Subject: Satellite-guided robotic lawn mower

We sell garden machines from a catalogue through local dealers. Customers keep asking for a robotic mower that finds its way by satellite, so that nobody has to bury a boundary wire. Please design one for us. We expect to sell 4,000 a year. It is a middle-priced product, so cost counts, but dealers must be able to change worn parts with ordinary hand tools.

It should cut 250 mm wide and cover 2,000 m² within a day, recharging as needed. Count on an average draw of 45 W, and give us 2.5 hours on a charge. The owner sets the cutting height by hand, at least from 30 to 60 mm. Lawns are uneven and slope up to 30%.

To pass between beds, slip under shrubs and be carried by one person, it may be at most 550 mm long, 400 mm wide and 250 mm high, and weigh at most 9 kg.

It must reverse into our existing station, which supplies 29.4 V at 2 A. Two sprung contacts point up, 16 mm apart across the centre line. They touch the mower 40 mm above the ground and 58 mm ahead of its rearmost point.

Children and pets will be near it. The stop button, or lifting the mower, must bring the blade to rest within two seconds. Fingers must not reach the blade from the side at any cutting height. The mower should notice obstacles, drops and the lawn's edge ahead of it, and feel a touch on either front corner.

It must survive 250 N pushing back on a front corner, 150 N on the stop button and 6 N m at a driven wheel. It lives outdoors all summer, sealed to IP44, and should know when it rains.

# The design

**1. What the lawn and the station ask**

- Area: at 60 rpm, wheels of 58 mm radius give 0.36 m/s. Times 0.25 m, that is 328 m²/h, or about 295 with a tenth of overlap. 2,000 m² takes 6.8 hours: three runs and two charges of about three hours, 13 hours in all.
- Energy: 45 W × 2.5 h = 113 Wh. The station's 29.4 V is seven lithium cells at 4.2 V. Two in parallel give 25.9 V × 5 Ah = 130 Wh.
- Slope: I plan on 8 kg, or 78.5 N. At 30% the pull is 78.5 × 0.287 = 22.5 N. With 8 N assumed for rolling, each of two wheels needs 30.5 × 0.058 / 2 = 0.9 N m.
- Corner push: 250 N acts 150 mm off the centre line, a moment of 37.5 N m on whatever holds the front.

**2. Keeping both driven wheels down on rough ground**

Two driven rear wheels steer by their difference in speed. Two casters, 212 mm apart, sit on a beam that rocks 5° each way about a lengthwise pin, so one caster can stand 18 mm above the other (212 × sin 5°).

- Casters on a rigid front lose: a bump under one would unload a driven wheel.
- A single central caster also keeps three wheels down, but its stance is narrow. With the centre of mass estimated at 122 mm ahead of the axle, it gives 136 × 183/305 = 82 mm of support to each side. The rocking beam gives about 124 mm once it meets its stop.

The battery lies over the driven axle, where its weight gives grip.

The pin takes the corner push. Its 15.8 mm journal has a section modulus of 387 mm³, so 37,500/387 = 97 MPa, which suits 6061-T6 aluminium. A 12 mm pin would see 221 MPa, about 80% of yield.

**3. Driving low across the rear**

Two 42 mm planetary gearmotors lie back to back in a moulded tube of 54 mm. Each gives 3 N m at 60 rpm and 6 N m at its peak, against the 0.9 N m needed. A 6800 bearing in each end flange sits 12.5 mm inboard of the tyre's middle and holds the shaft close to the wheel, so the gearbox's own bearings don't take a knock alone. A sintered hub with a D-bore carries the torque into the wheel through a 19 mm hexagon. The charging contacts sit under the tube, at the station's height.

**4. Changing the height of blade and guard together**

Raising the whole body would need linkages at both axles. A fixed skirt low enough for the shortest cut would flatten the grass at the tallest. So only the cutter moves. The motor stands in an aluminium cup of 65.8 mm, which slides in a drum bored to 66, and the guard rides on the cup.

- An M8 × 1.25 screw beside the cup lifts it through 45 mm in 36 turns and locks itself. A nut driver reaches it from below, through a hole in the guard and a gap between the blade's arms. The owner's hand comes near the blade, so the owner first pulls out the battery key. It sits in a sealed socket under the tail, beside the left wheel, and breaks the pack's positive lead.
- The screw pushes 51 mm off the cup's axis. At the lowest setting 40 mm of cup is guided, so it jams only if friction exceeds 40/(2 × 51) = 0.39.
- The motor drives the blade directly: 0.3 N m at 3,000 rpm is 94 W.
- The guard stands 5 mm clear of the tips and reaches 5 mm below the blade. Its front is a comb with slots 5.5 mm wide at the blade's level.

**5. Feeling a touch, a lift and an edge**

The carriage's whole shell is the bumper. It slides back 8 mm against two springs, and two Hall sensors trip at 1.5 mm and tell left from right. At full speed the mower carries ½ × 8 × 0.36² = 0.5 J. The springs, estimated at 13 to 55 N together, absorb only 34 N × 0.008 m = 0.27 J. So two ultrasonic sensors must slow it down first. Two more look down for drops, and two radars tell grass from paving.

Each caster's stem slides in its bearings. When the front is lifted, the fork drops 6 mm and a magnet leaves its sensor.

The stop button works two switches. One drops the motor relay; the other opens the transistors ahead of it. At rest the relay puts a brake resistor across the motor rail.

**6. A dry box with a view of the sky**

A tub and lid hold the battery and most of the electronics. A 5 mm foam seal between them is squeezed to 3.3 mm. Nine lid screws enter from below, so none of them opens the top to the rain. The satellite antenna stands on a 62 mm ground plane under a hump in the plastic hood. A breather vent evens out the pressure. Two electrodes in the keypad's rear face sense rain.

Leads run up from the motor tube through a sealed riser. The blade motor's lead has slack for 45 mm of travel. The carriage lead crosses to the nose in a bow that takes up roll and bump. The keypad lead and the antenna coax have loops, so the lid can be stood aside before they are unplugged.

**Making 4,000 a year**

- ASA, injection moulded, for what stands in the sun: tub, lid, hood, keypad housing, stop button, bumper, sensor cover. Walls are mostly 3 mm, 2.4 on the keypad, with draft.
- PA6-GF30, moulded, for loaded pieces: beam, motor housing, flanges, guard, caster sockets, forks and cores.
- PP for the deck, wheel rims and hub caps; PA6 for the wheel discs; acetal for the drum, which is bored after moulding because a drafted bore can't guide the cup.
- Turned: motor cup, blade hub, pivot pin, height screw and nut, stem nuts, contacts, electrodes.
- Laser cut: the 1.9 mm blade of 420 stainless, then hardened and ground; the battery strap, then bent; the ground plane.
- Cold headed: caster stems and axles. Moulded in rubber: tyres, treads and key mat.
- Bought: motors, battery and its key, bearings, seals, receiver, antennas, sensors, screws.

**Assembly, from the inside out**

1. Build each gearmotor into its flange, and close the motor housing with the two.
2. Glue the battery key's socket into the tub. Press the pivot pin into the tub's nose and fix it with its cross screw; screw on the motor housing.
3. Fit drum, cup with motor, and height screw.
4. Fit receiver, main board, battery and strap.
5. Build the carriage, pass its plug through the nose and clip it on the pin.
6. Build keypad, antenna and hood on the lid; plug in and close.
7. Add blade hub, deck, wheels, guard, blade and, last, the battery key.

For service, the blade comes off with four screws and a wheel with one, behind a snap cap. The battery takes longer: six of the lid's nine screws lie above the deck, so blade, guard and deck come off first, then the lid and two strap screws.

**Check against the brief**

- Size: met, about 475 × 363 × 217 mm. Mass: 8 kg planned; motor brake and blade bars may add at most 1 kg, to be weighed.
- Cutting width: met, 250 mm. Area: met by calculation, 13 hours.
- Run time: not shown yet. A new, full pack gives 130/45 = 2.9 h. The coil of the motor brake, once pulled in, must hold on 2 W or less; that leaves 130/47 = 2.8 h, a tenth over the 2.5 asked. The diode in the charge path eats into that, as it stops the pack short of 29.4 V, and so does ageing. The charge lost must be measured; a transistor in the diode's place or larger cells would win it back.
- Cutting height: met. The settings are 25 to 70 mm at the blade's centre. The body dips its nose by 2°, so the front tip cuts 4 mm lower, at 21 to 66 mm.
- Slope of 30%: torque met; grip to be tested. Facing downhill, the driven tyres carry about 38 N and must hold 22.5 N, a grip of 0.59. Wet grass may not give that. After rain and in the hours of dew the controller keeps the mower off slopes steeper than the test allows, at a cost in time: a steep lawn may then take more than a day, which the buyer has yet to agree to.
- Satellite guidance: to be tested, above all under shrubs. The receiver needs correction data through its modem, from a service still to be chosen.
- Station: met on voltage and contact position, 40 mm up, 16 mm apart and 57 mm ahead of the tyres' rear. Reversing in is open: the contact faces are 8 mm across, and satellite guidance errs by a centimetre or two. Unless the station guides the wheels, which must be asked, the mower needs a docking sensor that the model lacks.
- Blade at rest in two seconds: missed. The brake is estimated to bring it below 250 rpm in that time. The motor needs a spring-applied brake, sized for the blade's inertia, yet weak enough that a gloved hand can turn an arm out of the nut driver's way; its coil will draw current. Lifting only the rear leaves the casters down, so that case rests on the tilt sensor. To allow a 30% slope, that must let the rear rise 305 × 0.287 = 88 mm on level ground, and 305 × sin 33.4° = 168 mm if the mower faces up such a slope; a sensor looking down at the tail must stop the blade sooner.
- Fingers from the side: missed. The guard is open below, and at tall settings a toe could pass under its skirt, and so could a finger. A lower skirt wouldn't stop them: it rides with the blade, so from the lowest cut asked to the tallest it rises 30 mm, room for a child's hand. Stiff bars along the line of travel, as close as the comb's teeth, must close the guard under the blade and swing open for nut driver and blade change; probes and mowing must test them. They need depth, so the settings may shrink to 33 to 65 mm, at which the front tip cuts 29 to 61 mm.
- Obstacles, drops, lawn edge, a touch on either front corner: to be tested. Sides and rear have no bumper; contact there is felt only through wheel current.
- 250 N on a corner: pin met at 97 MPa, or 117 MPa at the bumper's very edge, 181.5 mm out, against a yield of about 276 MPa; the moulded nose, beam and bumper to be tested.
- 150 N on the stop button: to be tested.
- 6 N m at a wheel: to be tested. The edge of the shaft's flat, 2.63 mm off its middle and 15.5 mm long, sees about 3 × 6,000/(2.63² × 15.5) = 168 MPa in the sintered hub. Its grade, still to be chosen, must yield above that, or the bore must be longer.
- IP44 and rain sensing: to be tested.
- Hand tools: met for blade, wheels and battery, though the battery is slow to reach. Price: not costed.

**Open points**

- The model below doesn't have motor brake, tail sensor and bars under the blade yet. They hold up its release, and so does a docking sensor, unless the station guides the wheels.
- The slope limit for wet grass takes its figure from the grip test, and holds up only the sale.

design.py (build123d, millimetres) builds the pieces and their assembly, and ends with product, the parts list, where each made piece names the folder of its shop programs. Its other words: bodies: what moves as one, the first standing still; joins: how the copies of a body hold; joints: a tree, each at 0 in the pose drawn; holds_by: the pair that keeps a setting, or hand, or load; lifted: off the floor for this move; stops: copies that meet at the end of a range; couples: gears, screws, belts and cables; followers: pushed along until they touch; rolls: how it runs on the floor; springs: their two ends; cables: drawn only; order: each copy with the way it comes from, and how far; show: about six seconds of the product at work; along: threaded on before the wire is fixed; bends: pressed aside as the other moves; yearly: how many are made in a year; spec: the ratings, loads, sizes and flows of such a product; drives: what moves each axis. Part 1 of 4:

FILE: design.py
"""Robotic lawn mower with satellite guidance: two driven rear wheels, a 250 mm star blade, and a rocking front carriage on two casters.

+x points to the rear, +y to the mower's right. Sizes of the body are taken level; the whole body then dips its nose by PITCH about the rear axle.
"""

import functools
import math

from build123d import *


PITCH = 2  # nose down
DRAFT = math.tan(math.radians(0.6))
SHUT_OFF = math.tan(math.radians(3.5))  # edges of windows along which the halves of a mould shut on each other
WALL = 3  # tub, deck and beam
SKIN = 3  # lid, hood and bumper
KEYPAD_WALL = 2.4
CORNER_R, UPRIGHT_R = WALL / 2, WALL  # inside corners between moulded walls, and the least radius of the upright ones that they run round

# Thread-forming screws by size: pilot, clearance hole, boss
PILOT = {2.9: 2.3, 3.5: 2.8, 4.2: 3.4}
CLEAR = {2.9: 3.2, 3.5: 3.9, 4.2: 4.6}
BOSS = {2.9: 6, 3.5: 7, 4.2: 8.4}

# Tub and lid. A plan lists the corners (x, y, radius) of one side, from the front to the rear.
NOSE_X, TAIL_X = -288, 56
BODY_PLAN = [(NOSE_X, 60, 12), (-260, 110, 10), (-225, 113.5, 9), (-221, 77, 14), (-134, 81.5, 8), (-94, 127.5, 12), (48, 127.5, 18), (TAIL_X, 0, 900)]
FLOOR_Z, ARCH_Z, BAND_Z, SEAM_Z, STEP_Z = 92, 122, 139, 154, 165
INSIDE_Z = FLOOR_Z + WALL
TUB_LEAN, NOSE_LEAN = 7, 0.7  # how far the walls draw in at the floor
ARCH_X = (-64, -33)  # the slope in front of the wheels
NECK_PLAN = [(-80, 49, 8), (23, 49, 8)]
APRON_X, APRON_Z = 16, 83
HANDLE_PLAN = [(-240, 111.5, 0), (-90, 127.5, 0), (-90, 115, 0), (-240, 99, 0)]
TONGUE_IN, TONGUE_Z = 1.7, 160.2
GROOVE_IN, GROOVE_Z, SEAL_H = (1.4, 4.9), 163.5, 5  # the foam is squeezed by a third
LID_STEP, LID_GAP, LID_NOTCH = 3.3, 1.5, 40
LID_SCREWS = [(-245, 86), (-200, 56), (-92, 100), (33, 95), (40, 0)]
WELL_D, WELL_Z = 10.2, 158
TUB_RIBS = [(-157, 45, -157, 71.8), (-194, 56, -64, 56), (-110, 21, 20.2, 21), (0, 21, 0, 45.6), (-25, 21, -25, 45.6), (-88, 21, -88, 56), (-270, 62, -204, 62)]  # from x, y to x, y
LID_RIB, LID_CORNER_R = (-190, -100, 40), 1.4
VENT_AT, VENT_D = (-12, -100), 10

# Hood. A profile lists the corners (x, z, radius) of its top line.
HOOD_PLAN = [(-322, 0, 200), (-318, 33, 4), (-296, 48, 5), (-282, 107, 10), (-223, 113.5, 10), (-221, 76, 14), (-134, 80.5, 8), (-95, 126, 12), (49, 126, 16), (57, 0, 900)]
HOOD_PROFILE = [(-330, 173, 0), (-140, 198, 1200), (-30, 204, 170), (26, 182.5, 3), (70, 182, 0)]
HUMP_PLAN = [(-264, 51, 16), (24, 61, 2)]
HUMP_PROFILE = [(-280, 205.5, 0), (-150, 208.5, 2000), (-32, 206.5, 120), (40, 173, 0)]
HUMP_FOOT_Z, HUMP_TOP_Z, HUMP_LEAN, HUMP_EDGE = 172, 212, 4.5, 2
DRAIN_W, DRAIN_DEPTH = 18, 0.8
HOOD_SCREWS = [(-250, 68, 169.5), (-60, 100, 187.5), (8, 80, 174.5)]  # x, y, foot of the boss
ANTENNA_X, ANTENNA_Z, ANTENNA_PAD_D, GROUND_D, GROUND_T, STUD_HOLE = -225, 183, 64, 62, 0.76, 12.3
STUD_RING_D, STUD_RING_SEAT = 17.2, 0.8  # pocket of the antenna's O-ring

# Keypad, measured from the middle of its face
KEYPAD_X, KEYPAD_Z, KEYPAD_TILT = -25.5, 208.5, 10
KEYPAD_PLAN = [(-59, 41, 14), (59, 41, 14)]
KEYPAD_DEPTH, KEYPAD_BEVEL, GASKET_T, KEYPAD_GASKET = 11, 7, 2, 1.35  # the gasket, free and squeezed
NUB_PLAN, NUB_Z = [(50, 13.5, 1), (69, 13, 4)], -3
BEZEL_DRAIN_Y, BEZEL_DRAIN = 27, (1.6, 0.8)  # two notches in the lower edge; width, depth
ELECTRODE_Y, ELECTRODE_Z, ELECTRODE_D, ELECTRODE_L, ELECTRODE_HEAD = 3.7, -7, 2.5, 7, (4.4, 1.4)
MAT_IN, MAT_T, KEY_RISE, KEY_STEM_Z = 5, 1, 0.5, -3.7
KEYS, KEY_D = [(1.5, 22.7), (32, 22.7)], 17
LAMPS, LAMP_D = [(9, 8), (25, 0)], 3
STOP_X, STOP_D, STOP_PROUD, STOP_TRAVEL = -18, 34, 4.5, 2.2
STOP_FLANGE_Z, STOP_NECK_D, STOP_DISH_D, STOP_SPRING = -8, 31, 43, (22, 1.2)
KEYPAD_SCREWS = [(-49, 28), (49.5, 28)]
KEY_BOARD, KEY_BOARD_X, KEY_BOARD_Z = (76, 58), 2, -13.5
KEY_BOARD_SCREWS = [(-31, 23), (17, 23)]
KEY_PLUG_AT, RAIN_PADS_X = (15, 0), 34
SWITCH_L, SWITCH_W, SWITCH_H, SWITCH_FREE, SWITCH_GAP, PLUNGER_X, SWITCH_Y = 12.8, 5.8, 6.5, 8.7, 0.2, -1.5, 3.1
BOARD_T = 1.6

# Deck and blade
BLADE_X = -157
WING_PLAN = [(-230, 179, 10), (-89, 179, 12), (-66, 158, 6)]
WING_Z, WING_EDGE = 72, 3
DECK_REAR_X = WING_PLAN[-1][0]
DECK_RIM = [(-300, 55.5), (-60, 41.5)]  # the lower edge, seen from the side
DOME_FOOT_Z, DOME_TURN, DOME_BLEND = 70, 106, 4  # the angle at which the front arc ends
DOME_FOOT, DOME_TOP = (139, 39), (133, 12)  # radius about the blade; how far behind it the rear arc has its centre
DECK_DRAIN, DECK_DRAIN_D = (-222, 107), 4
DECK_HOLE_D, DECK_MOUTH, DECK_SINK = 122, 206, 1
DECK_SCREWS = [(-235, 45), (-76, 88)]
BLADE_D, BLADE_T, BLADE_TIP, BLADE_ROOT, BLADE_FILLET = 250, 1.9, 14, 25, 16
BEVEL_FROM, BEVEL_ANGLE, BEVEL_LAND = 55, 25, 0.15
BLADE_PCD, SPIGOT_D, BLADE_HUB_D, BLADE_HUB_H = 28, 14, 40, 10
CUT_HEIGHT, CUT_RANGE = 65, (25, 70)
BLADE_Z = CUT_HEIGHT + 5.4  # the blade's underside
SHIELD_GAP, SHIELD_DROP, SHIELD_WALL, SHIELD_PCD = 5, 5, 2.5, 57  # the guard's room round the blade, and how far it reaches below it
SHIELD_R = BLADE_D / 2 + SHIELD_GAP + SHIELD_WALL
SHIELD_RIBS, SHIELD_RIB_H, SHIELD_VENTS, SHIELD_HOLE_D = 8, 3, (66, 116), 20
COMB_SLOTS, COMB_STEP, COMB_GAP, COMB_TOP = 35, 5, 5.5, 5  # grass passes a slot, a finger doesn't
CUP_Z = BLADE_Z + 20  # underside of the cup's floor
DRUM_BORE, DRUM_RUN_OUT, CUP_D, CUP_BORE = 66, 0.8, 65.8, 59
CUP_H, CUP_SKIRT, CUP_FLOOR, CUP_PILOT, CUP_SEAL_D = 83, 7, 4, 22.05, 26  # seats of the motor and of a shaft seal 10 x 26 x 7
CUP_SCREW_HOLE, CUP_SCREW_SINK, CUP_TAP = 4.3, 7.4, 7.6  # the counterbore centres a bonded seal
CUP_RING_ROOT, CUP_RING_Z = 70.6, (1, 5.15)  # groove of an O-ring 65 x 3, squeezed by a fifth
LUG_Z, LUG_H, LUG_END, TRUNNION_D, TRUNNION_PLAY = 59, 12, 7, 8, 0.04  # the height nut, of square bar
LEAD_R, LEAD_D, LEAD_PITCH, LEAD_AF = 51, 8, 1.25, 13  # the height screw
LEAD_RING_D, LEAD_RING_SEAT, LEAD_RING_ENTRY = 10.6, 1.9, (0.9, 20)  # pocket of its O-ring 8 x 1.5, behind a lead-in: length, angle
LEAD_LOW = CUP_Z + LUG_Z + CUT_RANGE[0] - CUT_HEIGHT  # where the nut meets the clip
LEAD_HIGH = CUP_Z + LUG_Z + LUG_H + CUT_RANGE[1] - CUT_HEIGHT
DRUM_H, DRUM_FLANGE_D, DRUM_FLANGE_T, DRUM_SPIGOT_D, DRUM_PCD = 62, 86, 3.6, 73, 93
DRUM_SLOT_Z = LEAD_LOW - INSIDE_Z - 1.5  # floor of the height nut's slot
BLADE_MOTOR_D, BLADE_MOTOR_L, BLADE_MOTOR_PCD = 57, 55, 40

# Rear axle; heights along it count from the mower's centre line
WHEEL_R = AXLE_Z = 58
TUBE_R, TUBE_BORE, TUBE_END = 27, 23.4, 118
GUARD_R, GUARD_AT, FLANGE_PCD = 37, 106, 63
RISER_D, RISER_BORE, AXLE_SCREWS = 32, 28, [(-12, 34), (12, 34)]
RELIEF_Z, RELIEF_Y = -15.6, (17, 26.5)  # the relief under the middle of the tube; its ramps are steep, to clear the motors
SCALLOP_R = SHIELD_R + 1.5  # the tube's front gives way to the blade guard
CONTACT_Y, CONTACT_AF, CONTACT_SEAT, CONTACT_FLAT = 8, 10, RELIEF_Z + 1.5, RELIEF_Z + 5
LIMITER_D, LIMITER_GRIP, LIMITER_HEAD = 5.6, 0.06, (7.2, 0.8)
GEARBOX_D, GEARBOX_L, WHEEL_MOTOR_L, GEARBOX_PCD = 42, 48, 42, 35
SEAT_D, SHAFT_D, STUB_D, SHAFT_FLAT = 22, 10, 8, 3  # 608 bearings, shaft seals, motor shafts
SEAT_GRIP, RIB_GRIP, CRUSH_RIBS = 0.2, 0.3, 8  # how tight the seals sit, and the ribs in the seats of the bearings
PILOT_R = SEAT_D / 2 + 0.15
AXLE_BEARING, AXLE_BEARING_AT = (10, 19, 5), 3  # 6800
HUB_AT, HUB_L, HUB_AF = 136, 16, 19
TYRE_AT, TYRE_W, BEAD_R, CARCASS_R, TYRE_WALL = 136, 51, 42.5, 53.5, 2.5
LUGS = 24
CHEVRON = [(8, 0), (0.5, 10.5), (-7, 10.5), (0.5, 0), (-7, -10.5), (0.5, -10.5)]  # along the tread, across it
CHEVRON_SIPE = [(4.3, 2.4), (-0.3, 8.8), (-3.3, 8.8), (1.3, 2.4)]
SHOULDER = [(4.5, 12.5), (-3, 22.6), (-3, 27), (-11.5, 27), (-11.5, 22.6), (-4, 12.5)]
SHOULDER_SIPE = [(0.8, 14.2), (-4.6, 21.5), (-7.8, 21.5), (-2.4, 14.2)]
DISC_R, DISC_FACE, DISC_PCD, DISC_HOLES, CAP_D = 44, 165, 59, 8, 35
CAP_BEAD_Z, CAP_FINGERS, CAP_SLOT, CAP_FINGER_T, CAP_NOTCH = -7.8, 8, 7, 1, (6, 1.5)
RIM_WEB, RIM_KEYS, RIM_KEY_W = 147, 8, 2.2

# Front carriage
BUMPER_PLAN = [(-382, 0, 550), (-367.5, 112, 8), (-418, 123, 14), (-404, 181.5, 14), (-236, 181.5, 14), (-236, 136, 5), (-279, 129, 3), (-301, 50, 60), (-304, 0, 100)]
BUMPER_Z, BUMPER_TOP, BUMPER_EDGE = 121, 146, 4.5
BUMP_TRAVEL = 8  # the sensors trip at 1.5
BUMPER_PANEL = [(-350, 173, 1), (-245, 173, 2), (-245, 130, 0), (-280, 124, 0), (-280, 157, 0), (-350, 168, 1)]
BUMPER_NOTCH = 90
COVER_GATE_W, GATE_POCKET = 7, 0.8  # the cover's gate, at the rear under the hood, and the room for its stub in the bumper
COVER_PLAN = [(-376, 0, 500), (-362, 115.5, 9), (-412, 126, 6), (-398, 174, 6), (-279, 157.5, 17), (-290, 113, 60), (-306, 50, 100), (-309, 0, 100)]
COVER_TOP = [(-420, 168.4), (-270, 174.7)]  # seen from the side
COVER_LEAN, COVER_RAKE, COVER_EDGE = 2.5, 12, 2
LEDGE_PLAN = [(-346, 0, 150), (-342.5, 34, 5), (-328, 48, 8), (-311, 115, 5), (-270, 120, 1)]
LEDGE_Z, BROW_X, BROW_Z = 162, -396.5, 166.5
COVER_SCREWS = [(-360, 58), (-384, 134), (-304, 149)]
EYE_Y, EYE_Z, EYE_D, EYE_L = 151, 156.5, 14, 18  # ultrasonic sensors
DROP_AT, DROP_Z, RADAR_AT, RADAR_Z, RADAR_PITCH = (-397, 150), 124, (-367, 157), 135, 32
LEAD_HOLE, LEAD_HOLE_D, TRUNK_WINDOW = (-370, 128), 14, (-358.5, 7, 17, 32)  # each lets its plug through; x, y, length, width
BEAM_PLAN = [(-352, 40, 20), (-344, 142, 8), (-291, 142, 8), (-291, 102, 8), (-312, 50, 20)]
BEAM_Z, BEAM_TOP, BEAM_RIBS = 114, 134, [34, 62]
PIVOT_Z, PIVOT_D, PIVOT_FRONT, PIVOT_REAR, ROLL = 124, 16, -355, -309, 5
BUSH_D, BUSH_L, BUSH_FLANGE = 18, 12, 24  # flanged bushes 16 x 18 x 12
PIN_SHANK, PIN_AF, PIN_SCREW, PIN_WALL = 31, 22, 15, 3.4  # the pin's seat in the nose, its collar, the depth of its cross screw
BUFFER_Y, BUFFER_Z, BUFFER_D, EAR_X = 45, 102.5, 15, -294
BUFFER_WASHER_X = NOSE_X + WALL + 0.6  # inside the nose; the washer bears round the pocket of the stop's O-ring
POSTS, POST_D, POST_PLAY = [(-343, 46), (-305, 128)], 7, (0.4, 2.6)  # the inner posts guide, the outer ones let one horn give way alone
SPRING_Y, SPRING_X, SPRING_L, SPRING_D, SPRING_WIRE, SPRING_Z = 66, -341, 24, 9, 1.1, 138
BUMP_BOARD, BUMP_BOARD_X, BUMP_BOARD_Z, BUMP_BOARD_PEGS, PEG_SLOT = (14, 226), -327, 148, [(0, 42), (0, 95)], 4.4
POT_PLAY, POT_WALL, POT_TOP, POT_PARTS = 0.5, 1.6, 153.5, (7, 11, 1.3)  # the trough in which that board is potted
POD_PADS_Y, POD_PADS_PITCH, TRUNK_PADS_Y, DIVIDERS_Y = 64, 4.4, -30, 52
MAGNET_AT, MAGNET_Z, BUMP_MAGNET = (BUMP_BOARD_X - 3, 84), 142.5, (6, 3)  # each sensor rests on the flank of its magnet's field
POD_PLUG, POD_PLUG_X, POD_PLUGS_Y, POD_PLUG_HOLE = (32, 8.6, 7), -340, (133, 143, 153), 4.8
GROMMET_Y, GROMMET_Z, GROMMET_D, NOSE_SEAT_X = 32, 138, 25, NOSE_X + 0.8  # the carriage's plug passes the hole

# Casters, upright, with heights from the ground
CASTER_X, CASTER_Y, TRAIL, CASTER_R, CASTER_W = -326, 106, 21, 35, 44
FORK_SIDE = [(-8.8, 77.5, 1.5), (12.4, 77.5, 1.5), (14.1, 46, 5), (35, 43, 5), (37, 32, 0), (33, 22.5, 6), (14, 22.5, 15), (-6, 28.5, 30), (-39.8, 28.5, 1.5), (-40, 32, 0), (-39.8, 35, 1.5), (-11.2, 35, 8)]  # the legs' edges lean 3 degrees
FORK_PLAN, FORK_GAP = [(-40.5, 36, 8), (40, 36, 1)], [(-34, 31.7, 3), (50, 31.7, 1)]
FORK_PARTING, CROWN_Z, CROWN_TOP, CROWN_FRONT = 32, 73, 77.5, -7
CORE_R, CORE_HOLES, CORE_PCD, CORE_W = 17, 12, 28.4, 44.6
TREAD_CROWN, TREAD_EDGE, TREAD_SEAM = 3.2, 7, (3, 0.6)  # fall to the sides; the ridge round the middle: width, height
PIN_D, JOURNAL_D, BEARING_W, SPACER_L = 8, 7.98, 7, 9  # 608 bearings
STEM_D, STEM_DROP, STEM_NUT_AF, STEM_NUT_H, STEM_NUT_FOOT, LIFT_MAGNET = 7.95, 6, 13, 14, (12, 1), (10, 4)  # the stem slides in its bearings, and drops when the mower is lifted
SOCKET_PLAN, SOCKET_Z, TOWER_TOP, SOCKET_LIP = [(-20, 36, 9), (35, 36, 9)], 80, 110, (23, 4)
SOCKET_SCREWS, TOWER_ROOT_R = [(-12, 20), (24, 0)], 1.2

# Battery and electronics
BATTERY_X, BATTERY_Z, BATTERY, CELL_D, PAD_T = -2, ARCH_Z + WALL, (68, 134, 38), 19, 2  # it lies on the driven axle
BATTERY_KEY_AT, BATTERY_KEY_D, BATTERY_KEY_H = (36, -77), 12, 22  # its socket, under the tail
STRAP_W, STRAP_T, STRAP_R, STRAP_Y, STRAP_Z, STRAP_FOOT = 20, 1.52, 2, 79, 140, 87
MAIN_BOARD, MAIN_BOARD_X, MAIN_BOARD_Z = (74, 176), -82, 134  # the board's own x points to the front
MAIN_BOARD_SCREWS = [(-30, 37), (-30, 81), (29, 42), (29, 81)]
# x, y, ways: only the two drives have plugs of one size
MAIN_PLUGS = {"Blade": (-29, -62, 10), "Right drive": (-29, -22, 8), "Left drive": (-29, 22, 8), "Charge": (-29, 49, 2), "Battery": (-29, 67, 6), "Carriage": (29, -23, 12), "Receiver": (29, 8, 4), "Keypad": (29, 61.5, 14)}
RECEIVER_X, RECEIVER, RECEIVER_Z, RECEIVER_PITCH = -234, (34, 52, 11), 103, 62
AERIAL, AERIAL_AT, AERIAL_Z = (60, 15, 0.4), 48, 150  # the modem's antenna, along the wall of the left waist

BODY = Pos(0, 0, AXLE_Z) * Rot(0, -PITCH, 0) * Pos(0, 0, -AXLE_Z)
KEYPAD = Pos(KEYPAD_X, 0, KEYPAD_Z) * Rot(0, KEYPAD_TILT, 0)
SIDES = (-1, 1)  # left, right
FOOT = (Align.CENTER, Align.CENTER, Align.MIN)


def both(points):
    """The points and their mirror images across the centre line."""
    return [(x, y * side, *rest) for x, y, *rest in points for side in (SIDES if y else (1,))]


def whole(plan):
    """A closed plan from its right half."""
    return plan + [(x, -y, r) for x, y, r in reversed(plan) if y]


def flipped(corners, side):
    return [(x, y * side, *rest) for x, y, *rest in corners]


def ring_of(count, pcd, start=0):
    return [(pcd / 2 * math.cos(a), pcd / 2 * math.sin(a)) for k in range(count) for a in [math.radians(start + 360 * k / count)]]


def outline(corners, inset=0, front=0, rear=0, least=0.5):
    """A rounded polygon, drawn in by inset all round, and further on the edges that face the front or the rear; no radius shrinks under least."""
    points = [Vector(x, y) for x, y, _ in corners]
    hand = math.copysign(1, sum(a.cross(b).Z for a, b in zip(points, points[1:] + points[:1])))
    sides = []
    for a, b in zip(points, points[1:] + points[:1]):
        way = (b - a).normalized()
        out = Vector(way.Y, -way.X) * hand
        sides.append((a - out * (inset + front * max(-out.X, 0) + rear * max(out.X, 0)), way))
    bends = []
    for (a, u), (b, v), (_, _, radius) in zip(sides[-1:] + sides[:-1], sides, corners):
        corner = a + u * ((b - a).cross(v).Z / u.cross(v).Z)
        turn = math.atan2(u.cross(v).Z, u.dot(v))
        radius = radius and max(radius - inset * math.copysign(1, turn * hand), least)
        reach = radius * math.tan(abs(turn) / 2)
        bends.append((corner - u * reach, corner + (v - u).normalized() * radius * (1 / math.cos(turn / 2) - 1), corner + v * reach))
    edges = []
    for (start, middle, end), following in zip(bends, bends[1:] + bends[:1]):
        if start != end:
            edges.append(Edge.make_three_point_arc(start, middle, end))
        edges.append(Edge.make_line(end, following[0]))
    return Wire(edges)


def tapered(corners, *levels):
    """A drafted body through levels (z, inset, front, rear, least radius) of one plan."""
    return Solid.make_loft([Pos(0, 0, z) * outline(corners, *insets) for z, *insets in levels], ruled=True)


def across(corners, inset=0, width=400):
    """A side profile, carried across the mower."""
    return Solid.extrude(Plane.XZ.offset(-width / 2) * Face(outline(corners, inset)), (0, -width, 0))


def under(line, inset=0):
    """All that lies under a line of the side view."""
    corners = [(*corner, 0)[:3] for corner in line]
    return across([(corners[0][0], 0, 0), *corners, (corners[-1][0], 0, 0)], inset)


def turned(*profile):
    """A body of revolution about z, from points (radius, z)."""
    return Solid.revolve(Face(Wire.make_polygon([(r, 0, z) for r, z in profile])), 360, Axis.Z)


def turned_round(*profile):
    """A body of revolution about z, from points (radius, z), of which some have a corner radius too."""
    return Solid.revolve(Plane.XZ * Face(outline([(*corner, 0)[:3] for corner in profile])), 360, Axis.Z)


def post(d, root, tip):
    """A drafted boss or core pin that is d across at its tip."""
    return turned((0, root), (d / 2 + abs(tip - root) * DRAFT, root), (d / 2, tip), (0, tip))


def column(d, floor, tip):
    """A tall drafted boss that is d across at its tip, and rounded into the floor on which it stands."""
    r = d / 2 + (tip - floor) * DRAFT
    return turned_round((0, floor - 1), (r + CORNER_R + 0.3, floor - 1), (r + CORNER_R + 0.3, floor), (r, floor, CORNER_R), (d / 2, tip), (0, tip))


def rod(d, start, end):
    return turned((0, start), (d / 2, start), (d / 2, end), (0, end))


def pilot(size, mouth, floor):
    """The cored hole for a thread-forming screw, with its lead-in."""
    way, r = math.copysign(1, floor - mouth), PILOT[size] / 2
    return turned((0, mouth), (r + 0.5, mouth), (r, mouth + 0.5 * way), (r - (abs(floor - mouth) - 0.5) * DRAFT * 0.9, floor), (0, floor))


def rib(x0, x1, y0, y1, root, tip, lean=DRAFT):
    """A drafted block that has these sizes at its tip."""
    return tapered([(x0, y0, 0), (x1, y0, 0), (x1, y1, 0), (x0, y1, 0)], (root, -abs(tip - root) * lean), (tip, 0))


def creases(shape, hollow=False):
    """The edges at which two faces meet steeply: the ridges of a shape, or its hollows."""
    sides = {}
    for face in shape.faces():
        for edge in face.edges():
            sides.setdefault(edge, []).append(face.normal_at(edge @ 0.5))
    return [edge for edge, (a, *other) in sides.items() for b in other if a.get_angle(b) > 30 and (a.cross(b).dot(edge % 0.5) < 0) == hollow]


def coved(room):
    """The room in a shell, with its corners under the roof rounded."""
    return room.fillet(CORNER_R, room.faces().sort_by(Axis.Z)[-1].edges())


def crush_ribs(d, floor, mouth):
    """The ribs that grip a bearing in a moulded seat, each with a lead-in."""
    r, way = 0.6, math.copysign(1, mouth - floor)
    one = turned((0, floor), (r, floor), (r, mouth - 1.5 * way), (r - RIB_GRIP, mouth - 0.6 * way), (0, mouth - 0.6 * way))
    return [Pos(at) * one for at in ring_of(CRUSH_RIBS, d - RIB_GRIP + 2 * r, 10)]


def forward(x, y, z):
    """A place whose z axis points to the front."""
    return Location((x, y, z), (0, -90, 0))


# ---- Body ----


def tub_form(inset, top=SEAM_Z):
    """The tub's outer shape, or that shape drawn in by inset; drawn in by the wall, it is the room inside, with round corners."""
    band, room = inset + (SEAM_Z - BAND_Z) * DRAFT, inset == WALL
    with BuildPart() as neck:
        add(tapered(whole(NECK_PLAN), (FLOOR_Z + inset, inset + 0.5), (ARCH_Z + 8, inset)))
        if room:
            fillet(neck.faces().sort_by(Axis.Z)[0].edges(), CORNER_R)
    with BuildPart() as form:
        add(tapered(whole(BODY_PLAN), (FLOOR_Z - 2, inset + TUB_LEAN, NOSE_LEAN - TUB_LEAN, 0, UPRIGHT_R * room or 0.5), (BAND_Z, band), (top, inset - (top - SEAM_Z) * DRAFT)))
        add(under([(-320, FLOOR_Z), (ARCH_X[0], FLOOR_Z, WALL + UPRIGHT_R if room else 4), (ARCH_X[1], ARCH_Z, 8), (90, ARCH_Z)], -inset), mode=Mode.SUBTRACT)
        if room:
            fillet([e for e in creases(form.part) if e.center().Z < BAND_Z], CORNER_R)
        add(neck.part)
        if not inset:  # under the wheel arches
            fillet(creases(form.part, hollow=True), CORNER_R)
    return form.part


def lid_wells():
    """The places of the lid's screws, each with the level of the tub's underside."""
    return [(x, y, ARCH_Z if x > ARCH_X[1] else FLOOR_Z) for x, y in both(LID_SCREWS)]


def well(level):
    """The deep hole through which a driver reaches a lid screw from below."""
    return turned((0, level), (WELL_D / 2 + (WELL_Z - level) * DRAFT, level), (WELL_D / 2, WELL_Z), (CLEAR[4.2] / 2, WELL_Z), (CLEAR[4.2] / 2, WELL_Z + WALL), (0, WELL_Z + WALL))


def board_towers():
    return [(MAIN_BOARD_X - x, y) for x, y in both(MAIN_BOARD_SCREWS)]


def pin_seat(start, end, tight=0):
    """The pivot pin's tapered shank, or its seat, along z from the collar."""
    r = (PIVOT_D - tight) / 2
    return [(r + z * DRAFT, z) for z in (start, end)]


def pivot_box(inset):
    """The closed box behind the nose that takes the pivot pin's moment down to the floor, or that box drawn in by inset."""
    half, rear = PIVOT_D / 2 + PIN_WALL, NOSE_SEAT_X + PIN_SHANK + 0.5 + WALL
    plan = whole([(NOSE_X + 1.5, half, 0), (rear, half, 0)])
    return tapered(plan, (FLOOR_Z - inset, inset - 0.35), (PIVOT_Z + 5 - inset, inset), (PIVOT_Z + half - inset, inset + 6.4, -6.3, -6.3))


def nose_holes():
    """What the side core leaves in the nose: the blind seat of the pivot pin, the grommet's hole, and the seats of the two stops with the pockets of their O-rings."""
    start, seat, inner, collar = 5 - NOSE_X, -NOSE_SEAT_X, -NOSE_X - WALL - 2, PIN_AF / math.sqrt(3) + 0.5
    pivot = turned((0, start - seat), (collar, start - seat), (collar, 0), (PIVOT_D / 2 + 0.5, 0), *pin_seat(-0.5, -PIN_SHANK - 0.5, 0.08), (0, -PIN_SHANK - 0.5))
    stop = turned((0, start), (8, start), (8, seat), (4, seat), (4, seat - 1.15), (2.2, seat - 1.15), (2.2, inner), (0, inner))
    return [forward(NOSE_SEAT_X, 0, PIVOT_Z) * pivot, forward(0, GROMMET_Y, GROMMET_Z) * rod(GROMMET_D, start, inner), *[forward(0, side * BUFFER_Y, BUFFER_Z) * stop for side in SIDES]]


def lead_bore():
    """The bearing of the height screw, over the pocket of its O-ring."""
    r, (entry, angle) = LEAD_RING_D / 2, LEAD_RING_ENTRY
    seat = FLOOR_Z + entry + LEAD_RING_SEAT
    return turned((0, FLOOR_Z), (r + entry * math.tan(math.radians(angle)), FLOOR_Z), (r, FLOOR_Z + entry), (r, seat), (4.2, seat), (4.08, LEAD_LOW), (0, LEAD_LOW))


PIN_SCREW_AT = (NOSE_SEAT_X + PIN_SCREW, 0, PIVOT_Z - PIVOT_D / 2 - PIN_WALL - 0.6)


def make_tub():
    lead_x, (pack_l, pack_w, _), inside = BLADE_X - LEAD_R, BATTERY, tub_form(1)
    cradle = whole([(BATTERY_X - pack_l / 2, pack_w / 2, 2), (BATTERY_X + pack_l / 2, pack_w / 2, 2)])
    with BuildPart() as tub:
        for side in SIDES:  # carrying handles, cored from below
            add(tapered(flipped(HANDLE_PLAN, side), (BAND_Z + 0.5, 0.3), (SEAM_Z, 0)))
            add(coved(tapered(flipped(HANDLE_PLAN, side), (BAND_Z, 2.6), (SEAM_Z - WALL, 2.9))), mode=Mode.SUBTRACT)
        add(tub_form(0))
        add(tapered(whole(BODY_PLAN), (SEAM_Z, TONGUE_IN), (TONGUE_Z, TONGUE_IN + 0.1)))  # tongue for the seal
        add(tub_form(WALL, TONGUE_Z + 1), mode=Mode.SUBTRACT)
        apron = tapered(whole(NECK_PLAN), (APRON_Z, 0.65), (FLOOR_Z, 0.5)) - tapered(whole(NECK_PLAN), (APRON_Z, 2.6), (FLOOR_Z, 2.75))
        add(apron & rib(APRON_X, 40, -60, 60, FLOOR_Z, APRON_Z))
        # Box of the pivot pin, cored from below, where its cross screw goes in
        add(pivot_box(0) & inside)
        fillet([e for e in creases(tub.part, hollow=True) if abs(e.center().Y) < PIVOT_D and e.center().X < BLADE_X and e.center().Z < BAND_Z], CORNER_R)
        sleeve = forward(NOSE_X, 0, PIVOT_Z) * rod(PIVOT_D + 2 * PIN_WALL, -2 * PIN_SHANK, 0) + Pos(PIN_SCREW_AT) * post(9.5, PIVOT_D / 2, 0)
        add((pivot_box(WALL) & under([(NOSE_X, PIVOT_Z), (0, PIVOT_Z)])) - sleeve, mode=Mode.SUBTRACT)
        add(Pos(PIN_SCREW_AT) * rod(5.3, 0, PIVOT_D / 2), mode=Mode.SUBTRACT)
        # Seat of the height drum, bearing of the height screw
        with Locations((BLADE_X, 0)):
            r = DRUM_SPIGOT_D / 2 + 0.15
            add(turned((0, FLOOR_Z), (r, FLOOR_Z), (r, INSIDE_Z - 0.4), (r + 0.4, INSIDE_Z), (0, INSIDE_Z)), mode=Mode.SUBTRACT)
            with Locations(*ring_of(4, DRUM_PCD, 45)):
                add(rod(CLEAR[3.5], FLOOR_Z, INSIDE_Z), mode=Mode.SUBTRACT)
        with Locations((lead_x, 0)):
            add(column(13.4, INSIDE_Z, LEAD_LOW - 0.8))
            add(lead_bore(), mode=Mode.SUBTRACT)
        add([rib(x0 - 0.8, x1 + 0.8, min(side * y0, side * y1) - 0.8, max(side * y0, side * y1) + 0.8, INSIDE_Z - 1, INSIDE_Z + 7) for x0, y0, x1, y1 in TUB_RIBS for side in SIDES])
        # Battery cradle on the two wheel arches, towers of the main board
        frame = tapered(cradle, (BATTERY_Z - 10, -2.8), (BATTERY_Z + 10, -2.55)) - tapered(cradle, (BATTERY_Z - 10, -0.5), (BATTERY_Z + 9.4, -0.75), (BATTERY_Z + 10, -1.3))
        add((frame - rib(-60, 60, -NECK_PLAN[0][1] - 1, NECK_PLAN[0][1] + 1, BATTERY_Z + 11, FLOOR_Z)) & inside)
        add([(Pos(at) * post(11.6, INSIDE_Z - 1, ARCH_Z + WALL)) & inside for at in board_towers()])
        add([Pos(at) * post(7, FLOOR_Z, ARCH_Z) for at in board_towers()], mode=Mode.SUBTRACT)
        bosses = [(3.5, BATTERY_Z, STRAP_Z, at) for at in both([(BATTERY_X, STRAP_Y)])] + [(2.9, INSIDE_Z, RECEIVER_Z, at) for at in both([(RECEIVER_X, RECEIVER_PITCH / 2)])]
        bosses += [(2.9, ARCH_Z + WALL, MAIN_BOARD_Z, at) for at in board_towers()]
        add([Pos(at) * post(BOSS[size], root - 1, tip) for size, root, tip, at in bosses])
        add([Pos(at) * pilot(size, tip, root - 0.6) for size, root, tip, at in bosses], mode=Mode.SUBTRACT)
        with Locations(*both(DECK_SCREWS)):
            add(post(BOSS[4.2], INSIDE_Z, FLOOR_Z + 17.5))
            add(pilot(4.2, FLOOR_Z, FLOOR_Z + 15.2), mode=Mode.SUBTRACT)
        pack = tapered(cradle, (BATTERY_Z, -0.15), (BATTERY_Z + 10, -0.25))
        add([Pos(x, y) * column(WELL_D + 4.4, level + WALL, WELL_Z + WALL) - pack for x, y, level in lid_wells()])
        add([Pos(x, y) * well(level) for x, y, level in lid_wells()], mode=Mode.SUBTRACT)
        r = RISER_D / 2 + 0.2
        add(turned((0, FLOOR_Z), (r + 0.2, FLOOR_Z), (r, FLOOR_Z + 0.5), (r, INSIDE_Z), (0, INSIDE_Z)), mode=Mode.SUBTRACT)
        add([Pos(at) * rod(CLEAR[4.2], FLOOR_Z, INSIDE_Z) for at in both(AXLE_SCREWS)] + [Pos(VENT_AT) * rod(VENT_D, ARCH_Z, ARCH_Z + WALL), Pos(BATTERY_KEY_AT) * rod(BATTERY_KEY_D + 0.1, ARCH_Z, ARCH_Z + WALL)], mode=Mode.SUBTRACT)
        add(nose_holes(), mode=Mode.SUBTRACT)
    return tub.part


def make_body_seal():
    with BuildPart() as seal:
        with BuildSketch():
            add(Face(outline(whole(BODY_PLAN), GROOVE_IN[0] + 0.2)))
            add(Face(outline(whole(BODY_PLAN), GROOVE_IN[1] - 0.2)), mode=Mode.SUBTRACT)
        extrude(amount=SEAL_H, dir=(0, 0, 1))
    return seal.part


def keypad_foot(inset):
    """The two plans on which the keypad stands, as they lie in the body."""
    shift, lean = KEYPAD_X - (KEYPAD_DEPTH + KEYPAD_GASKET) * math.sin(math.radians(KEYPAD_TILT)), math.cos(math.radians(KEYPAD_TILT))
    (front, y, r), rear = KEYPAD_PLAN
    plans = [(front - KEYPAD_BEVEL, y, r), rear], NUB_PLAN
    return [tapered(whole([(shift + x * lean, y, r) for x, y, r in plan]), (STEP_Z + 5, inset - 0.4, 0, 0, UPRIGHT_R), (215, inset + 0.1, 0, 0, UPRIGHT_R)) for plan in plans]


def plinth(inset):
    """The part of the lid that carries the keypad through the hood."""
    with BuildPart() as form:
        for foot in keypad_foot(inset):
            add(foot)
        with Locations(KEYPAD * Pos(0, 0, -KEYPAD_DEPTH - KEYPAD_GASKET - inset)):
            Box(200, 200, 60, align=FOOT, mode=Mode.SUBTRACT)
        if inset == SKIN:
            fillet(form.faces().sort_by(Axis.Z)[-1].edges(), CORNER_R)
    return form.part


def lid_dome(inset, *levels):
    """The lid's walls through these levels, under a roof that follows the hood, drawn in by inset."""
    with BuildPart() as form:
        add(tapered(whole(BODY_PLAN), *levels))
        add(under(HOOD_PROFILE, SKIN + LID_GAP + inset), mode=Mode.INTERSECT)
        if inset == SKIN:
            fillet([e for e in creases(form.part) if e.center().Z > STEP_Z], LID_CORNER_R)
        add(plinth(inset))
        if not inset:  # the plinth's root, under the hood
            fillet([e for e in creases(form.part, hollow=True) if e.center().Z > STEP_Z + 5 and abs((e % 0.5).Z) < 0.7], CORNER_R)
        with Locations((ANTENNA_X, 0)):
            add(post(ANTENNA_PAD_D - 2 * inset, ANTENNA_Z - 12, ANTENNA_Z - inset))
            add(post(ANTENNA_PAD_D + 1 + 2 * inset, ANTENNA_Z + 12, ANTENNA_Z - inset), mode=Mode.SUBTRACT)
        add([Pos(x, y) * post(BOSS[3.5] + 0.5 + 1.7 * inset, z + 16.5, z - inset) for x, y, z in both(HOOD_SCREWS)], mode=Mode.SUBTRACT)  # sockets for the hood's bosses
        if inset == SKIN:
            fillet([e for e in creases(form.part) for x, y, _ in both(HOOD_SCREWS) if math.dist(tuple(e.center())[:2], (x, y)) < BOSS[3.5] + SKIN], LID_CORNER_R)
    return form.part


def make_lid():
    top, (outer, inner) = 205, GROOVE_IN
    with BuildPart() as lid:
        add(lid_dome(0, (SEAM_Z, 0), (STEP_Z, 0.3), (STEP_Z + 2.5, LID_STEP), (top, LID_STEP + 1)))
        add(lid_dome(SKIN, (SEAM_Z - 1, LID_STEP + SKIN), (top, LID_STEP + SKIN + 0.7)), mode=Mode.SUBTRACT)
        add(tapered(whole(BODY_PLAN), (SEAM_Z, outer), (GROOVE_Z, outer + 0.15)) - tapered(whole(BODY_PLAN), (SEAM_Z, inner), (GROOVE_Z, inner - 0.15)), mode=Mode.SUBTRACT)
        add(rib(TAIL_X - 5.2, TAIL_X + 5, -LID_NOTCH / 2, LID_NOTCH / 2, STEP_Z + 2.4, STEP_Z - 0.3) - tapered(whole(BODY_PLAN), (SEAM_Z, LID_STEP - 0.5), (top, LID_STEP + 0.4)), mode=Mode.SUBTRACT)
        roof = under(HOOD_PROFILE, SKIN + LID_GAP + 1)
        bosses = {(x, y): (Pos(x, y) * post(BOSS[4.2], top, WELL_Z + WALL)) & roof for x, y, _ in lid_wells()}
        add(list(bosses.values()))
        add([(rib(*LID_RIB[:2], side * LID_RIB[2] - 0.6, side * LID_RIB[2] + 0.6, top, 170) & roof) - under(HOOD_PROFILE, 14) for side in SIDES])
        add([Pos(at) * pilot(4.2, WELL_Z + WALL, max(boss.bounding_box().max.Z - 3.5, WELL_Z + 17)) for at, boss in bosses.items()], mode=Mode.SUBTRACT)
        holes = [Pos(x, y, z) * rod(CLEAR[3.5], -SKIN, 0) for x, y, z in both(HOOD_SCREWS)] + [Pos(ANTENNA_X, 0, ANTENNA_Z) * rod(d, -depth, 0) for d, depth in ((STUD_HOLE, SKIN), (STUD_RING_D, STUD_RING_SEAT))]
        holes += [Pos((KEYPAD * Pos(x, y, -KEYPAD_DEPTH - KEYPAD_GASKET - SKIN / 2)).position) * rod(4.4, -2, 2) for x, y in both(KEYPAD_SCREWS)]
        add(holes, mode=Mode.SUBTRACT)
        at = (KEYPAD * Pos(KEY_BOARD_X, 0, KEY_BOARD_Z)).position
        half_l, half_w = KEY_BOARD[0] / 2 + 1.5, KEY_BOARD[1] / 2 + 1.5
        add(tapered(whole([(at.X - half_l, half_w, 4), (at.X + half_l, half_w, 4)]), (at.Z - 10, 0.3), (at.Z + 12, 0)), mode=Mode.SUBTRACT)  # window for the key board
    return lid.part


def hood_form(inset):
    """All that lies under the hood's top, or under that top lowered by inset."""
    least = UPRIGHT_R if inset else 0.5
    with BuildPart() as hump:
        add(tapered(whole(HUMP_PLAN), (HUMP_FOOT_Z, inset, 0, 0, least), (HUMP_TOP_Z, inset + HUMP_LEAN, 0, 0, least)))
        add(under(HUMP_PROFILE, inset), mode=Mode.INTERSECT)
        if not inset:
            fillet([e for e in hump.edges() if e.bounding_box().min.Z > HUMP_FOOT_Z + 5 and e.bounding_box().min.X < 0 and (e.bounding_box().size.X > 5 or e.center().X < -200)], HUMP_EDGE)
        elif inset == SKIN:
            fillet([e for e in creases(hump.part) if e.center().Z > HUMP_FOOT_Z + 1], CORNER_R)
        add(under(HOOD_PROFILE, inset))
        if not inset:
            fillet([e for e in creases(hump.part, hollow=True) if e.center().X < 0], CORNER_R)
    return hump.part


def make_hood():
    with BuildPart() as hood:
        add(hood_form(0))
        add(tapered(whole(HOOD_PLAN), (STEP_Z, 0), (215, 0.6)), mode=Mode.INTERSECT)
        add(hood_form(SKIN), mode=Mode.SUBTRACT)
        for foot in keypad_foot(-0.7):
            add(foot, mode=Mode.SUBTRACT)
        lip_z = HOOD_PROFILE[-1][1]
        add(rib(HOOD_PROFILE[-2][0] + 10, TAIL_X + 5, -DRAIN_W / 2, DRAIN_W / 2, lip_z + 3, lip_z + 0.2 - DRAIN_DEPTH), mode=Mode.SUBTRACT)  # drain behind the rain sensor
        top = under(HOOD_PROFILE, 1)
        add([(Pos(at) * post(BOSS[3.5], 18.5, 0)) & top for at in both(HOOD_SCREWS)])
        with Locations(*both(HOOD_SCREWS)):
            add(pilot(3.5, 0, 10.2), mode=Mode.SUBTRACT)
    return hood.part


def make_ground_plane():
    with BuildPart() as disc:
        with BuildSketch():
            Circle(GROUND_D / 2)
            Circle(STUD_RING_D / 2, mode=Mode.SUBTRACT)
        extrude(amount=GROUND_T)
    return disc.part


# ---- Keypad ----


def keypad_form(inset, bottom=-KEYPAD_DEPTH):
    rake = KEYPAD_BEVEL / KEYPAD_DEPTH
    with BuildPart() as form:
        add(tapered(whole(KEYPAD_PLAN), (bottom, inset, (bottom + inset * 0.3) * rake), (-inset, inset + 0.3, -inset * 0.7 * rake)))
        if not inset:
            fillet(form.faces().sort_by(Axis.Z)[-1].edges(), 2.5)
        add(tapered(whole(NUB_PLAN), (bottom, inset), (NUB_Z - inset, inset + 0.1)))
        if not inset:
            fillet([e for e in form.edges().filter_by_position(Axis.Z, NUB_Z - 0.1, NUB_Z + 0.1) if e.center().X > KEYPAD_PLAN[-1][0] + 1], 1.2)
    return form.part


def make_keypad_housing():
    r, dish, low = STOP_D / 2 + 0.15, STOP_DISH_D / 2, -MAT_T - STOP_TRAVEL
    with BuildPart() as housing:
        add(keypad_form(0))
        add(keypad_form(KEYPAD_WALL, -KEYPAD_DEPTH - 1), mode=Mode.SUBTRACT)
        with BuildSketch():
            add(Face(outline(whole(KEYPAD_PLAN), MAT_IN - 0.2)))
        extrude(amount=MAT_T, dir=(0, 0, -1), mode=Mode.SUBTRACT)
        with Locations(*both([(KEYPAD_PLAN[-1][0], BEZEL_DRAIN_Y)])):
            add(rib(-MAT_IN, 1, -BEZEL_DRAIN[0] / 2, BEZEL_DRAIN[0] / 2, 1, -BEZEL_DRAIN[1]), mode=Mode.SUBTRACT)
        with Locations((STOP_X, 0)):
            # Guide of the stop button, under a dish into which the mat flexes
            add(turned((0, -MAT_T - 0.5), (dish + 1.6, -MAT_T - 0.5), (dish + 1.5, -2.6), (r + 2, low - 1.8), (r + 1.9, STOP_FLANGE_Z), (0, STOP_FLANGE_Z)))
            add(turned((0, STOP_FLANGE_Z), (r + 0.5, STOP_FLANGE_Z), (r + 0.05, STOP_FLANGE_Z + 1), (r, low), (dish, -MAT_T), (0, -MAT_T)), mode=Mode.SUBTRACT)
        for d, places in ((KEY_D - 5, KEYS), (LAMP_D + 0.1, LAMPS)):
            with Locations(*both(places)):
                add(rod(d, -SKIN, 0), mode=Mode.SUBTRACT)
        for size, tip, places in ((3.5, -KEYPAD_DEPTH - KEYPAD_GASKET, KEYPAD_SCREWS), (2.9, KEY_BOARD_Z, KEY_BOARD_SCREWS)):  # the outer four bosses set the gasket's squeeze
            with Locations(*both(places)):
                add(post(BOSS[size], -MAT_T - 0.5, tip))
                add(pilot(size, tip, -2.2), mode=Mode.SUBTRACT)
        with Locations(*[forward(NUB_PLAN[-1][0], side * ELECTRODE_Y, ELECTRODE_Z) for side in SIDES]):
            add(rod(ELECTRODE_D + 0.1, -1, 3), mode=Mode.SUBTRACT)
    return housing.part


def make_key_mat():
    with BuildPart() as mat:
        with BuildSketch():
            add(Face(outline(whole(KEYPAD_PLAN), MAT_IN)))
            with Locations((STOP_X, 0)):  # it sits in the neck of the stop button, and seals it without rubbing
                Circle(STOP_NECK_D / 2, mode=Mode.SUBTRACT)
            with Locations(*both(LAMPS)):
                Circle(LAMP_D / 2, mode=Mode.SUBTRACT)
        extrude(amount=MAT_T, dir=(0, 0, -1))
        with Locations(*both(KEYS)):  # each key has a stem just over its switch
            add(turned((0, 0), (KEY_D / 2, 0), (KEY_D / 2 - KEY_RISE, KEY_RISE), (0, KEY_RISE)))
            add(post(3.5, -MAT_T, KEY_STEM_Z))
    return mat.part


def gasket_face():
    (front, y, r), rear = KEYPAD_PLAN
    with BuildSketch() as frame:
        add(Face(outline(whole([(front - KEYPAD_BEVEL, y, r), rear, (rear[0], NUB_PLAN[0][1], 1), NUB_PLAN[1]]), 0.2)))
        with Locations((KEY_BOARD_X, 0)):
            RectangleRounded(KEY_BOARD[0] + 4, KEY_BOARD[1] + 4, 4, mode=Mode.SUBTRACT)
        with Locations(*both(KEYPAD_SCREWS)):
            Circle(BOSS[3.5] / 2 + 0.2, mode=Mode.SUBTRACT)
    return frame.sketch


def make_keypad_gasket():
    with BuildPart() as gasket:
        extrude(gasket_face(), GASKET_T, dir=(0, 0, 1))
    return gasket.part


def make_stop_button():
    r, neck, foot, roof = STOP_D / 2, STOP_NECK_D / 2, STOP_FLANGE_Z - 1.6, STOP_PROUD - 2.4
    pad = KEY_BOARD_Z + SWITCH_FREE + SWITCH_GAP
    with BuildPart() as button:
        with BuildSketch(Plane.XZ) as section:
            Polygon((0, STOP_PROUD), (0, roof), (r - 2.8, roof), (r - 2.65, foot), (r + 1.9, foot), (r + 2, STOP_FLANGE_Z), (r, STOP_FLANGE_Z), (r, 0.1 - MAT_T), (neck, 0.1 - MAT_T), (neck, -0.1), (r, -0.1), (r - 0.08, STOP_PROUD), align=None)
            fillet([v for v in section.vertices() if v.X > 1 and v.Y > STOP_PROUD - 0.1], 2)
        revolve(axis=Axis.Z)
        arm, at = STOP_SPRING[0] / 2 - 1.5, math.hypot(PLUNGER_X, SWITCH_Y)
        for turn in (0, 90):  # a cross centres the spring, a ring works both switches
            with Locations(Rot(0, 0, turn)):
                add(tapered(whole([(-arm, 0.75, 0), (arm, 0.75, 0)]), (pad + 1, 0, 4.5, 4.5), (roof - 3, -0.06), (roof + 0.5, -0.1)))
        add(post(2 * at + 1.5, roof + 0.5, pad))
        add(post(2 * at - 1.6, pad, roof), mode=Mode.SUBTRACT)
        with Locations(*ring_of(3, STOP_D - 1.2, 60)):  # feet that stop it on the board
            add(post(3, foot + 0.5, KEY_BOARD_Z + STOP_TRAVEL))
    return button.part


def make_rain_electrode():
    r, head, high = ELECTRODE_D / 2, ELECTRODE_HEAD[0] / 2, ELECTRODE_HEAD[1]
    with BuildPart() as pin:
        add(turned((0, -high), (head - 0.8, -high), (head, 0.8 - high), (head, 0), (r, 0), (r, ELECTRODE_L - 0.4), (r - 0.4, ELECTRODE_L), (0, ELECTRODE_L)))
    return pin.part


def bare_board(size, holes, slots=()):
    with BuildPart() as board:
        with BuildSketch():
            RectangleRounded(*size, 3)
            with Locations(*holes):
                Circle(CLEAR[2.9] / 2, mode=Mode.SUBTRACT)
            for at in slots:
                with Locations(at):
                    SlotOverall(PEG_SLOT, CLEAR[2.9], rotation=90, mode=Mode.SUBTRACT)
        extrude(amount=BOARD_T)
    return board.part


def make_key_board():
    return bare_board(KEY_BOARD, [(x - KEY_BOARD_X, y) for x, y in both(KEY_BOARD_SCREWS)])


def make_main_board():
    return bare_board(MAIN_BOARD, both(MAIN_BOARD_SCREWS))

def make_bump_board():
    """One peg places it; the others stand in slots, which take up the bumper's shrinkage"""
    datum, *others = both(BUMP_BOARD_PEGS)
    return bare_board(BUMP_BOARD, [datum], others)


# ---- Battery mount ----

STRAP_TOP = BATTERY_Z + BATTERY[2] + 0.7 * PAD_T - STRAP_Z  # its underside, on the squeezed pad
STRAP_LEG = BATTERY[1] / 2 + 1.5


def make_battery_strap():
    t, leg, top = STRAP_T, STRAP_LEG, STRAP_TOP
    half = [(STRAP_FOOT, 0, 0), (STRAP_FOOT, t, 0), (leg + t, t, STRAP_R), (leg + t, top + t, STRAP_R + t)]
    inner = [(leg, top, STRAP_R), (leg, 0, STRAP_R + t)]
    with BuildPart() as strap:
        with BuildSketch(Plane.YZ):
            add(Face(outline([*half, *[(-y, z, r) for y, z, r in half[::-1] + inner[::-1]], *inner])))
        extrude(amount=STRAP_W / 2, both=True)
        with Locations(*both([(0, STRAP_Y)])):
            add(rod(4, 0, t), mode=Mode.SUBTRACT)
    return strap.part


def make_battery_pad():
    with BuildPart() as pad:
        with BuildSketch():
            RectangleRounded(STRAP_W, BATTERY[1] - 14, 3)
        extrude(amount=PAD_T)
    return pad.part


# ---- Deck and cutting unit ----


def dome_outline(z, front, behind):
    """An arc about the blade and a wider one behind it, joined by their tangents."""
    a = math.radians(DOME_TURN)
    x, rear = BLADE_X + behind, front - behind * math.cos(a)
    f, g = Vector(BLADE_X + front * math.cos(a), front * math.sin(a), z), Vector(x + rear * math.cos(a), rear * math.sin(a), z)
    other = lambda p: Vector(p.X, -p.Y, z)
    return Wire([Edge.make_three_point_arc(f, (BLADE_X - front, 0, z), other(f)), Edge.make_line(other(f), other(g)), Edge.make_three_point_arc(other(g), (x + rear, 0, z), g), Edge.make_line(g, f)])


def deck_form(inset):
    """The deck's outer shape, or that shape drawn in by inset, down to well under its rim."""
    low = 30 - inset
    with BuildPart() as form:
        add(Solid.make_loft([
            dome_outline(low, DOME_FOOT[0] + 0.7 - inset, DOME_FOOT[1]),
            dome_outline(DOME_FOOT_Z - inset * 0.5, DOME_FOOT[0] - inset, DOME_FOOT[1]),
            dome_outline(FLOOR_Z - inset, DOME_TOP[0] - inset * 0.65, DOME_TOP[1] + inset * 0.3)], ruled=True))
        if not inset:
            fillet(form.faces().sort_by(Axis.Z)[-1].edges(), DOME_BLEND)
        add(rib(DECK_REAR_X - 0.4 - inset, 60, -200, 200, FLOOR_Z + 1, 20), mode=Mode.SUBTRACT)
        add(tapered(whole(WING_PLAN), (low, inset - 0.6), (WING_Z - WING_EDGE - inset * 0.4, inset), (WING_Z - inset, WING_EDGE + inset * 0.4)))
    return form.part


def deck_mouth(reach):
    """The opening at the rear, through which the blade guard reaches on to the motor housing."""
    return rib(DECK_REAR_X - 8, DECK_REAR_X + reach, -DECK_MOUTH / 2, DECK_MOUTH / 2, 30, FLOOR_Z - WALL, SHUT_OFF)


def make_deck():
    with BuildPart() as deck:
        add(deck_form(0))
        add(deck_form(WALL), mode=Mode.SUBTRACT)
        add(under(DECK_RIM), mode=Mode.SUBTRACT)
        add(deck_mouth(5), mode=Mode.SUBTRACT)
        with Locations((BLADE_X, 0)):
            add(rod(DECK_HOLE_D, FLOOR_Z - WALL, FLOOR_Z), mode=Mode.SUBTRACT)
        with Locations(*both(DECK_SCREWS)):
            add(rod(CLEAR[4.2], FLOOR_Z - WALL, FLOOR_Z), mode=Mode.SUBTRACT)
            add(rod(BOSS[4.2] + 0.6, FLOOR_Z - WALL, FLOOR_Z - WALL + DECK_SINK), mode=Mode.SUBTRACT)
        with Locations(*both([DECK_DRAIN])):
            add(rod(DECK_DRAIN_D, FLOOR_Z - WALL, FLOOR_Z), mode=Mode.SUBTRACT)
    return deck.part


SHIELD_ROOF, SHIELD_SEAT = BLADE_T + SHIELD_GAP, CUP_Z - CUP_SKIRT - BLADE_Z  # over the blade's underside


def shield_form(inset):
    """The blade guard's outer shape, or that shape drawn in by inset."""
    r, roof, seat, hub = SHIELD_R - inset, SHIELD_ROOF + SHIELD_WALL - inset, SHIELD_SEAT - inset, CUP_D / 2 + 3 - 0.3 * inset
    with BuildPart() as form:
        with BuildSketch(Plane.XZ):
            add(Face(outline([(0, -SHIELD_DROP, 0), (r + 0.15, -SHIELD_DROP, 0), (r, roof, SHIELD_GAP + SHIELD_WALL - inset), (hub + 5, roof, 0), (hub, seat, 0), (0, seat, 0)])))
        revolve(axis=Axis.Z)
    return form.part


def comb_slots():
    """The gaps between the teeth of the guard's front half."""
    half = COMB_GAP / 2 - COMB_TOP * SHUT_OFF  # the gap holds at the blade's level
    slot = rib(BLADE_D / 2, SHIELD_R + 3, -half, half, -SHIELD_DROP - 1, COMB_TOP, SHUT_OFF)
    return [Rot(0, 0, 180 + COMB_STEP * (k - (COMB_SLOTS - 1) / 2)) * slot for k in range(COMB_SLOTS)]


def make_blade_guard():
    """It rides on the motor cup, so that it stands below the blade, all round, at every cutting height"""
    r, top, (first, last) = CUP_D / 2, SHIELD_ROOF + SHIELD_WALL, SHIELD_VENTS
    with BuildPart() as guard:
        add(shield_form(0))
        add(turned((r + 0.1, SHIELD_SEAT), (r + 2.2, SHIELD_SEAT), (r + 2.1, SHIELD_SEAT + 3), (r + 0.5, SHIELD_SEAT + 3), (r + 0.12, SHIELD_SEAT + 2.5)))  # centres it on the cup
        with PolarLocations(0, SHIELD_RIBS, 180 / SHIELD_RIBS):
            add(rib(r + 2, BLADE_D / 2 - 1, -0.9, 0.9, top - 1, top + SHIELD_RIB_H))
        add(shield_form(SHIELD_WALL), mode=Mode.SUBTRACT)
        add(comb_slots(), mode=Mode.SUBTRACT)
        with BuildSketch(Plane.XY.offset(SHIELD_ROOF - 1)):
            Circle(BLADE_HUB_D / 2 + 2.5)
            with PolarLocations(SHIELD_PCD / 2, 4):
                Circle(4.5 / 2)
            with Locations((-LEAD_R, 0)):  # lets a nut driver reach the height screw
                Circle(SHIELD_HOLE_D / 2)
            with PolarLocations((first + last) / 2, 2 * SHIELD_RIBS, 90 / SHIELD_RIBS):  # clippings fall through
                SlotOverall(last - first, COMB_GAP)
        extrude(amount=SHIELD_SEAT - SHIELD_ROOF + 1, mode=Mode.SUBTRACT)
    return guard.part


def drum_bore():
    """What is bored out of the moulded drum: the cup's guide, with a sharp lower edge that scrapes it, and the groove of its O-ring."""
    r, root, (low, high) = DRUM_BORE / 2, CUP_RING_ROOT / 2, CUP_RING_Z
    return turned((0, -WALL), (r + 0.5, -WALL), (r + 0.5, DRUM_RUN_OUT - WALL), (r, DRUM_RUN_OUT - WALL), (r, low), (root, low), (root, high), (r, high), (r, DRUM_H - 2), (r + 0.9, DRUM_H), (0, DRUM_H))


def drum_body(room):
    """The drum, round this room for the cup."""
    r, spigot, flange, t = DRUM_BORE / 2, DRUM_SPIGOT_D / 2, DRUM_FLANGE_D / 2, DRUM_FLANGE_T
    with BuildPart() as drum:
        add(turned((0, -WALL), (spigot - 0.5, -WALL), (spigot, 0.5 - WALL), (spigot, 0), (r + 4.9, 0), (r + 4.9, 1.55), (r + 7.6, 1.55), (r + 7.6, 0), (flange, 0), (flange - 0.1, t),
                   (r + 4.4, t), (r + 4.3, CUP_RING_Z[1] + 1), (r + 3.1, CUP_RING_Z[1] + 3), (r + 2.55, DRUM_H), (0, DRUM_H)))  # with the groove of the floor's O-ring
        with PolarLocations(0, 4, 45):  # each boss stands on an ear, and a gusset ties it to the wall
            add(rib(flange - 2, DRUM_PCD / 2, -3.3, 3.3, 0, t))
            add(tapered(whole([(r + 1, 1, 0), (DRUM_PCD / 2 - 2, 1, 0)]), (t, -0.2), (12.5, -0.1), (24, 0, 0, DRUM_PCD / 2 - r - 4.5)))
        with Locations(*ring_of(4, DRUM_PCD, 45)):
            add(post(BOSS[3.5] + 0.4, 0, 13))
            add(pilot(3.5, 0, 11), mode=Mode.SUBTRACT)
        add(room, mode=Mode.SUBTRACT)
        add(rib(-flange, -r + 4, -LUG_H / 2 - 0.1, LUG_H / 2 + 0.1, DRUM_H, DRUM_SLOT_Z), mode=Mode.SUBTRACT)  # the height nut runs here, and keeps the cup from turning
    return drum.part


def make_height_drum():
    return drum_body(drum_bore())


def make_motor_cup():
    """Of aluminium: it takes the motor's heat down to the blade's draught, and its turned outside is guide and seal face"""
    r, bore, seat, pilot_r = CUP_D / 2, CUP_BORE / 2, CUP_SEAL_D / 2, CUP_PILOT / 2
    with BuildPart() as cup:
        add(turned((pilot_r, 0), (seat, 0), (seat, 0.5 - CUP_SKIRT), (seat + 0.5, -CUP_SKIRT), (r - 0.8, -CUP_SKIRT), (r, 1.5 - CUP_SKIRT),
                   (r, CUP_H - 0.5), (r - 0.5, CUP_H), (bore + 0.5, CUP_H), (bore, CUP_H - 0.5), (bore, CUP_FLOOR), (pilot_r, CUP_FLOOR)))
        with Locations(*ring_of(4, BLADE_MOTOR_PCD, 45)):
            add([rod(CUP_SCREW_HOLE, 0, CUP_FLOOR), rod(CUP_SCREW_SINK, -CUP_SKIRT, 0)], mode=Mode.SUBTRACT)
        with Locations(*ring_of(4, SHIELD_PCD)):
            add(turned((0, -CUP_SKIRT), (2, -CUP_SKIRT), (2, CUP_TAP - CUP_SKIRT), (1.65, CUP_TAP - CUP_SKIRT), (1.65, CUP_TAP + 1.1 - CUP_SKIRT), (0, CUP_TAP + 1.7 - CUP_SKIRT)), mode=Mode.SUBTRACT)
        with Locations(forward(0, 0, LUG_Z + LUG_H / 2)):
            add(rod(TRUNNION_D, bore - 2, r), mode=Mode.SUBTRACT)
    return cup.part
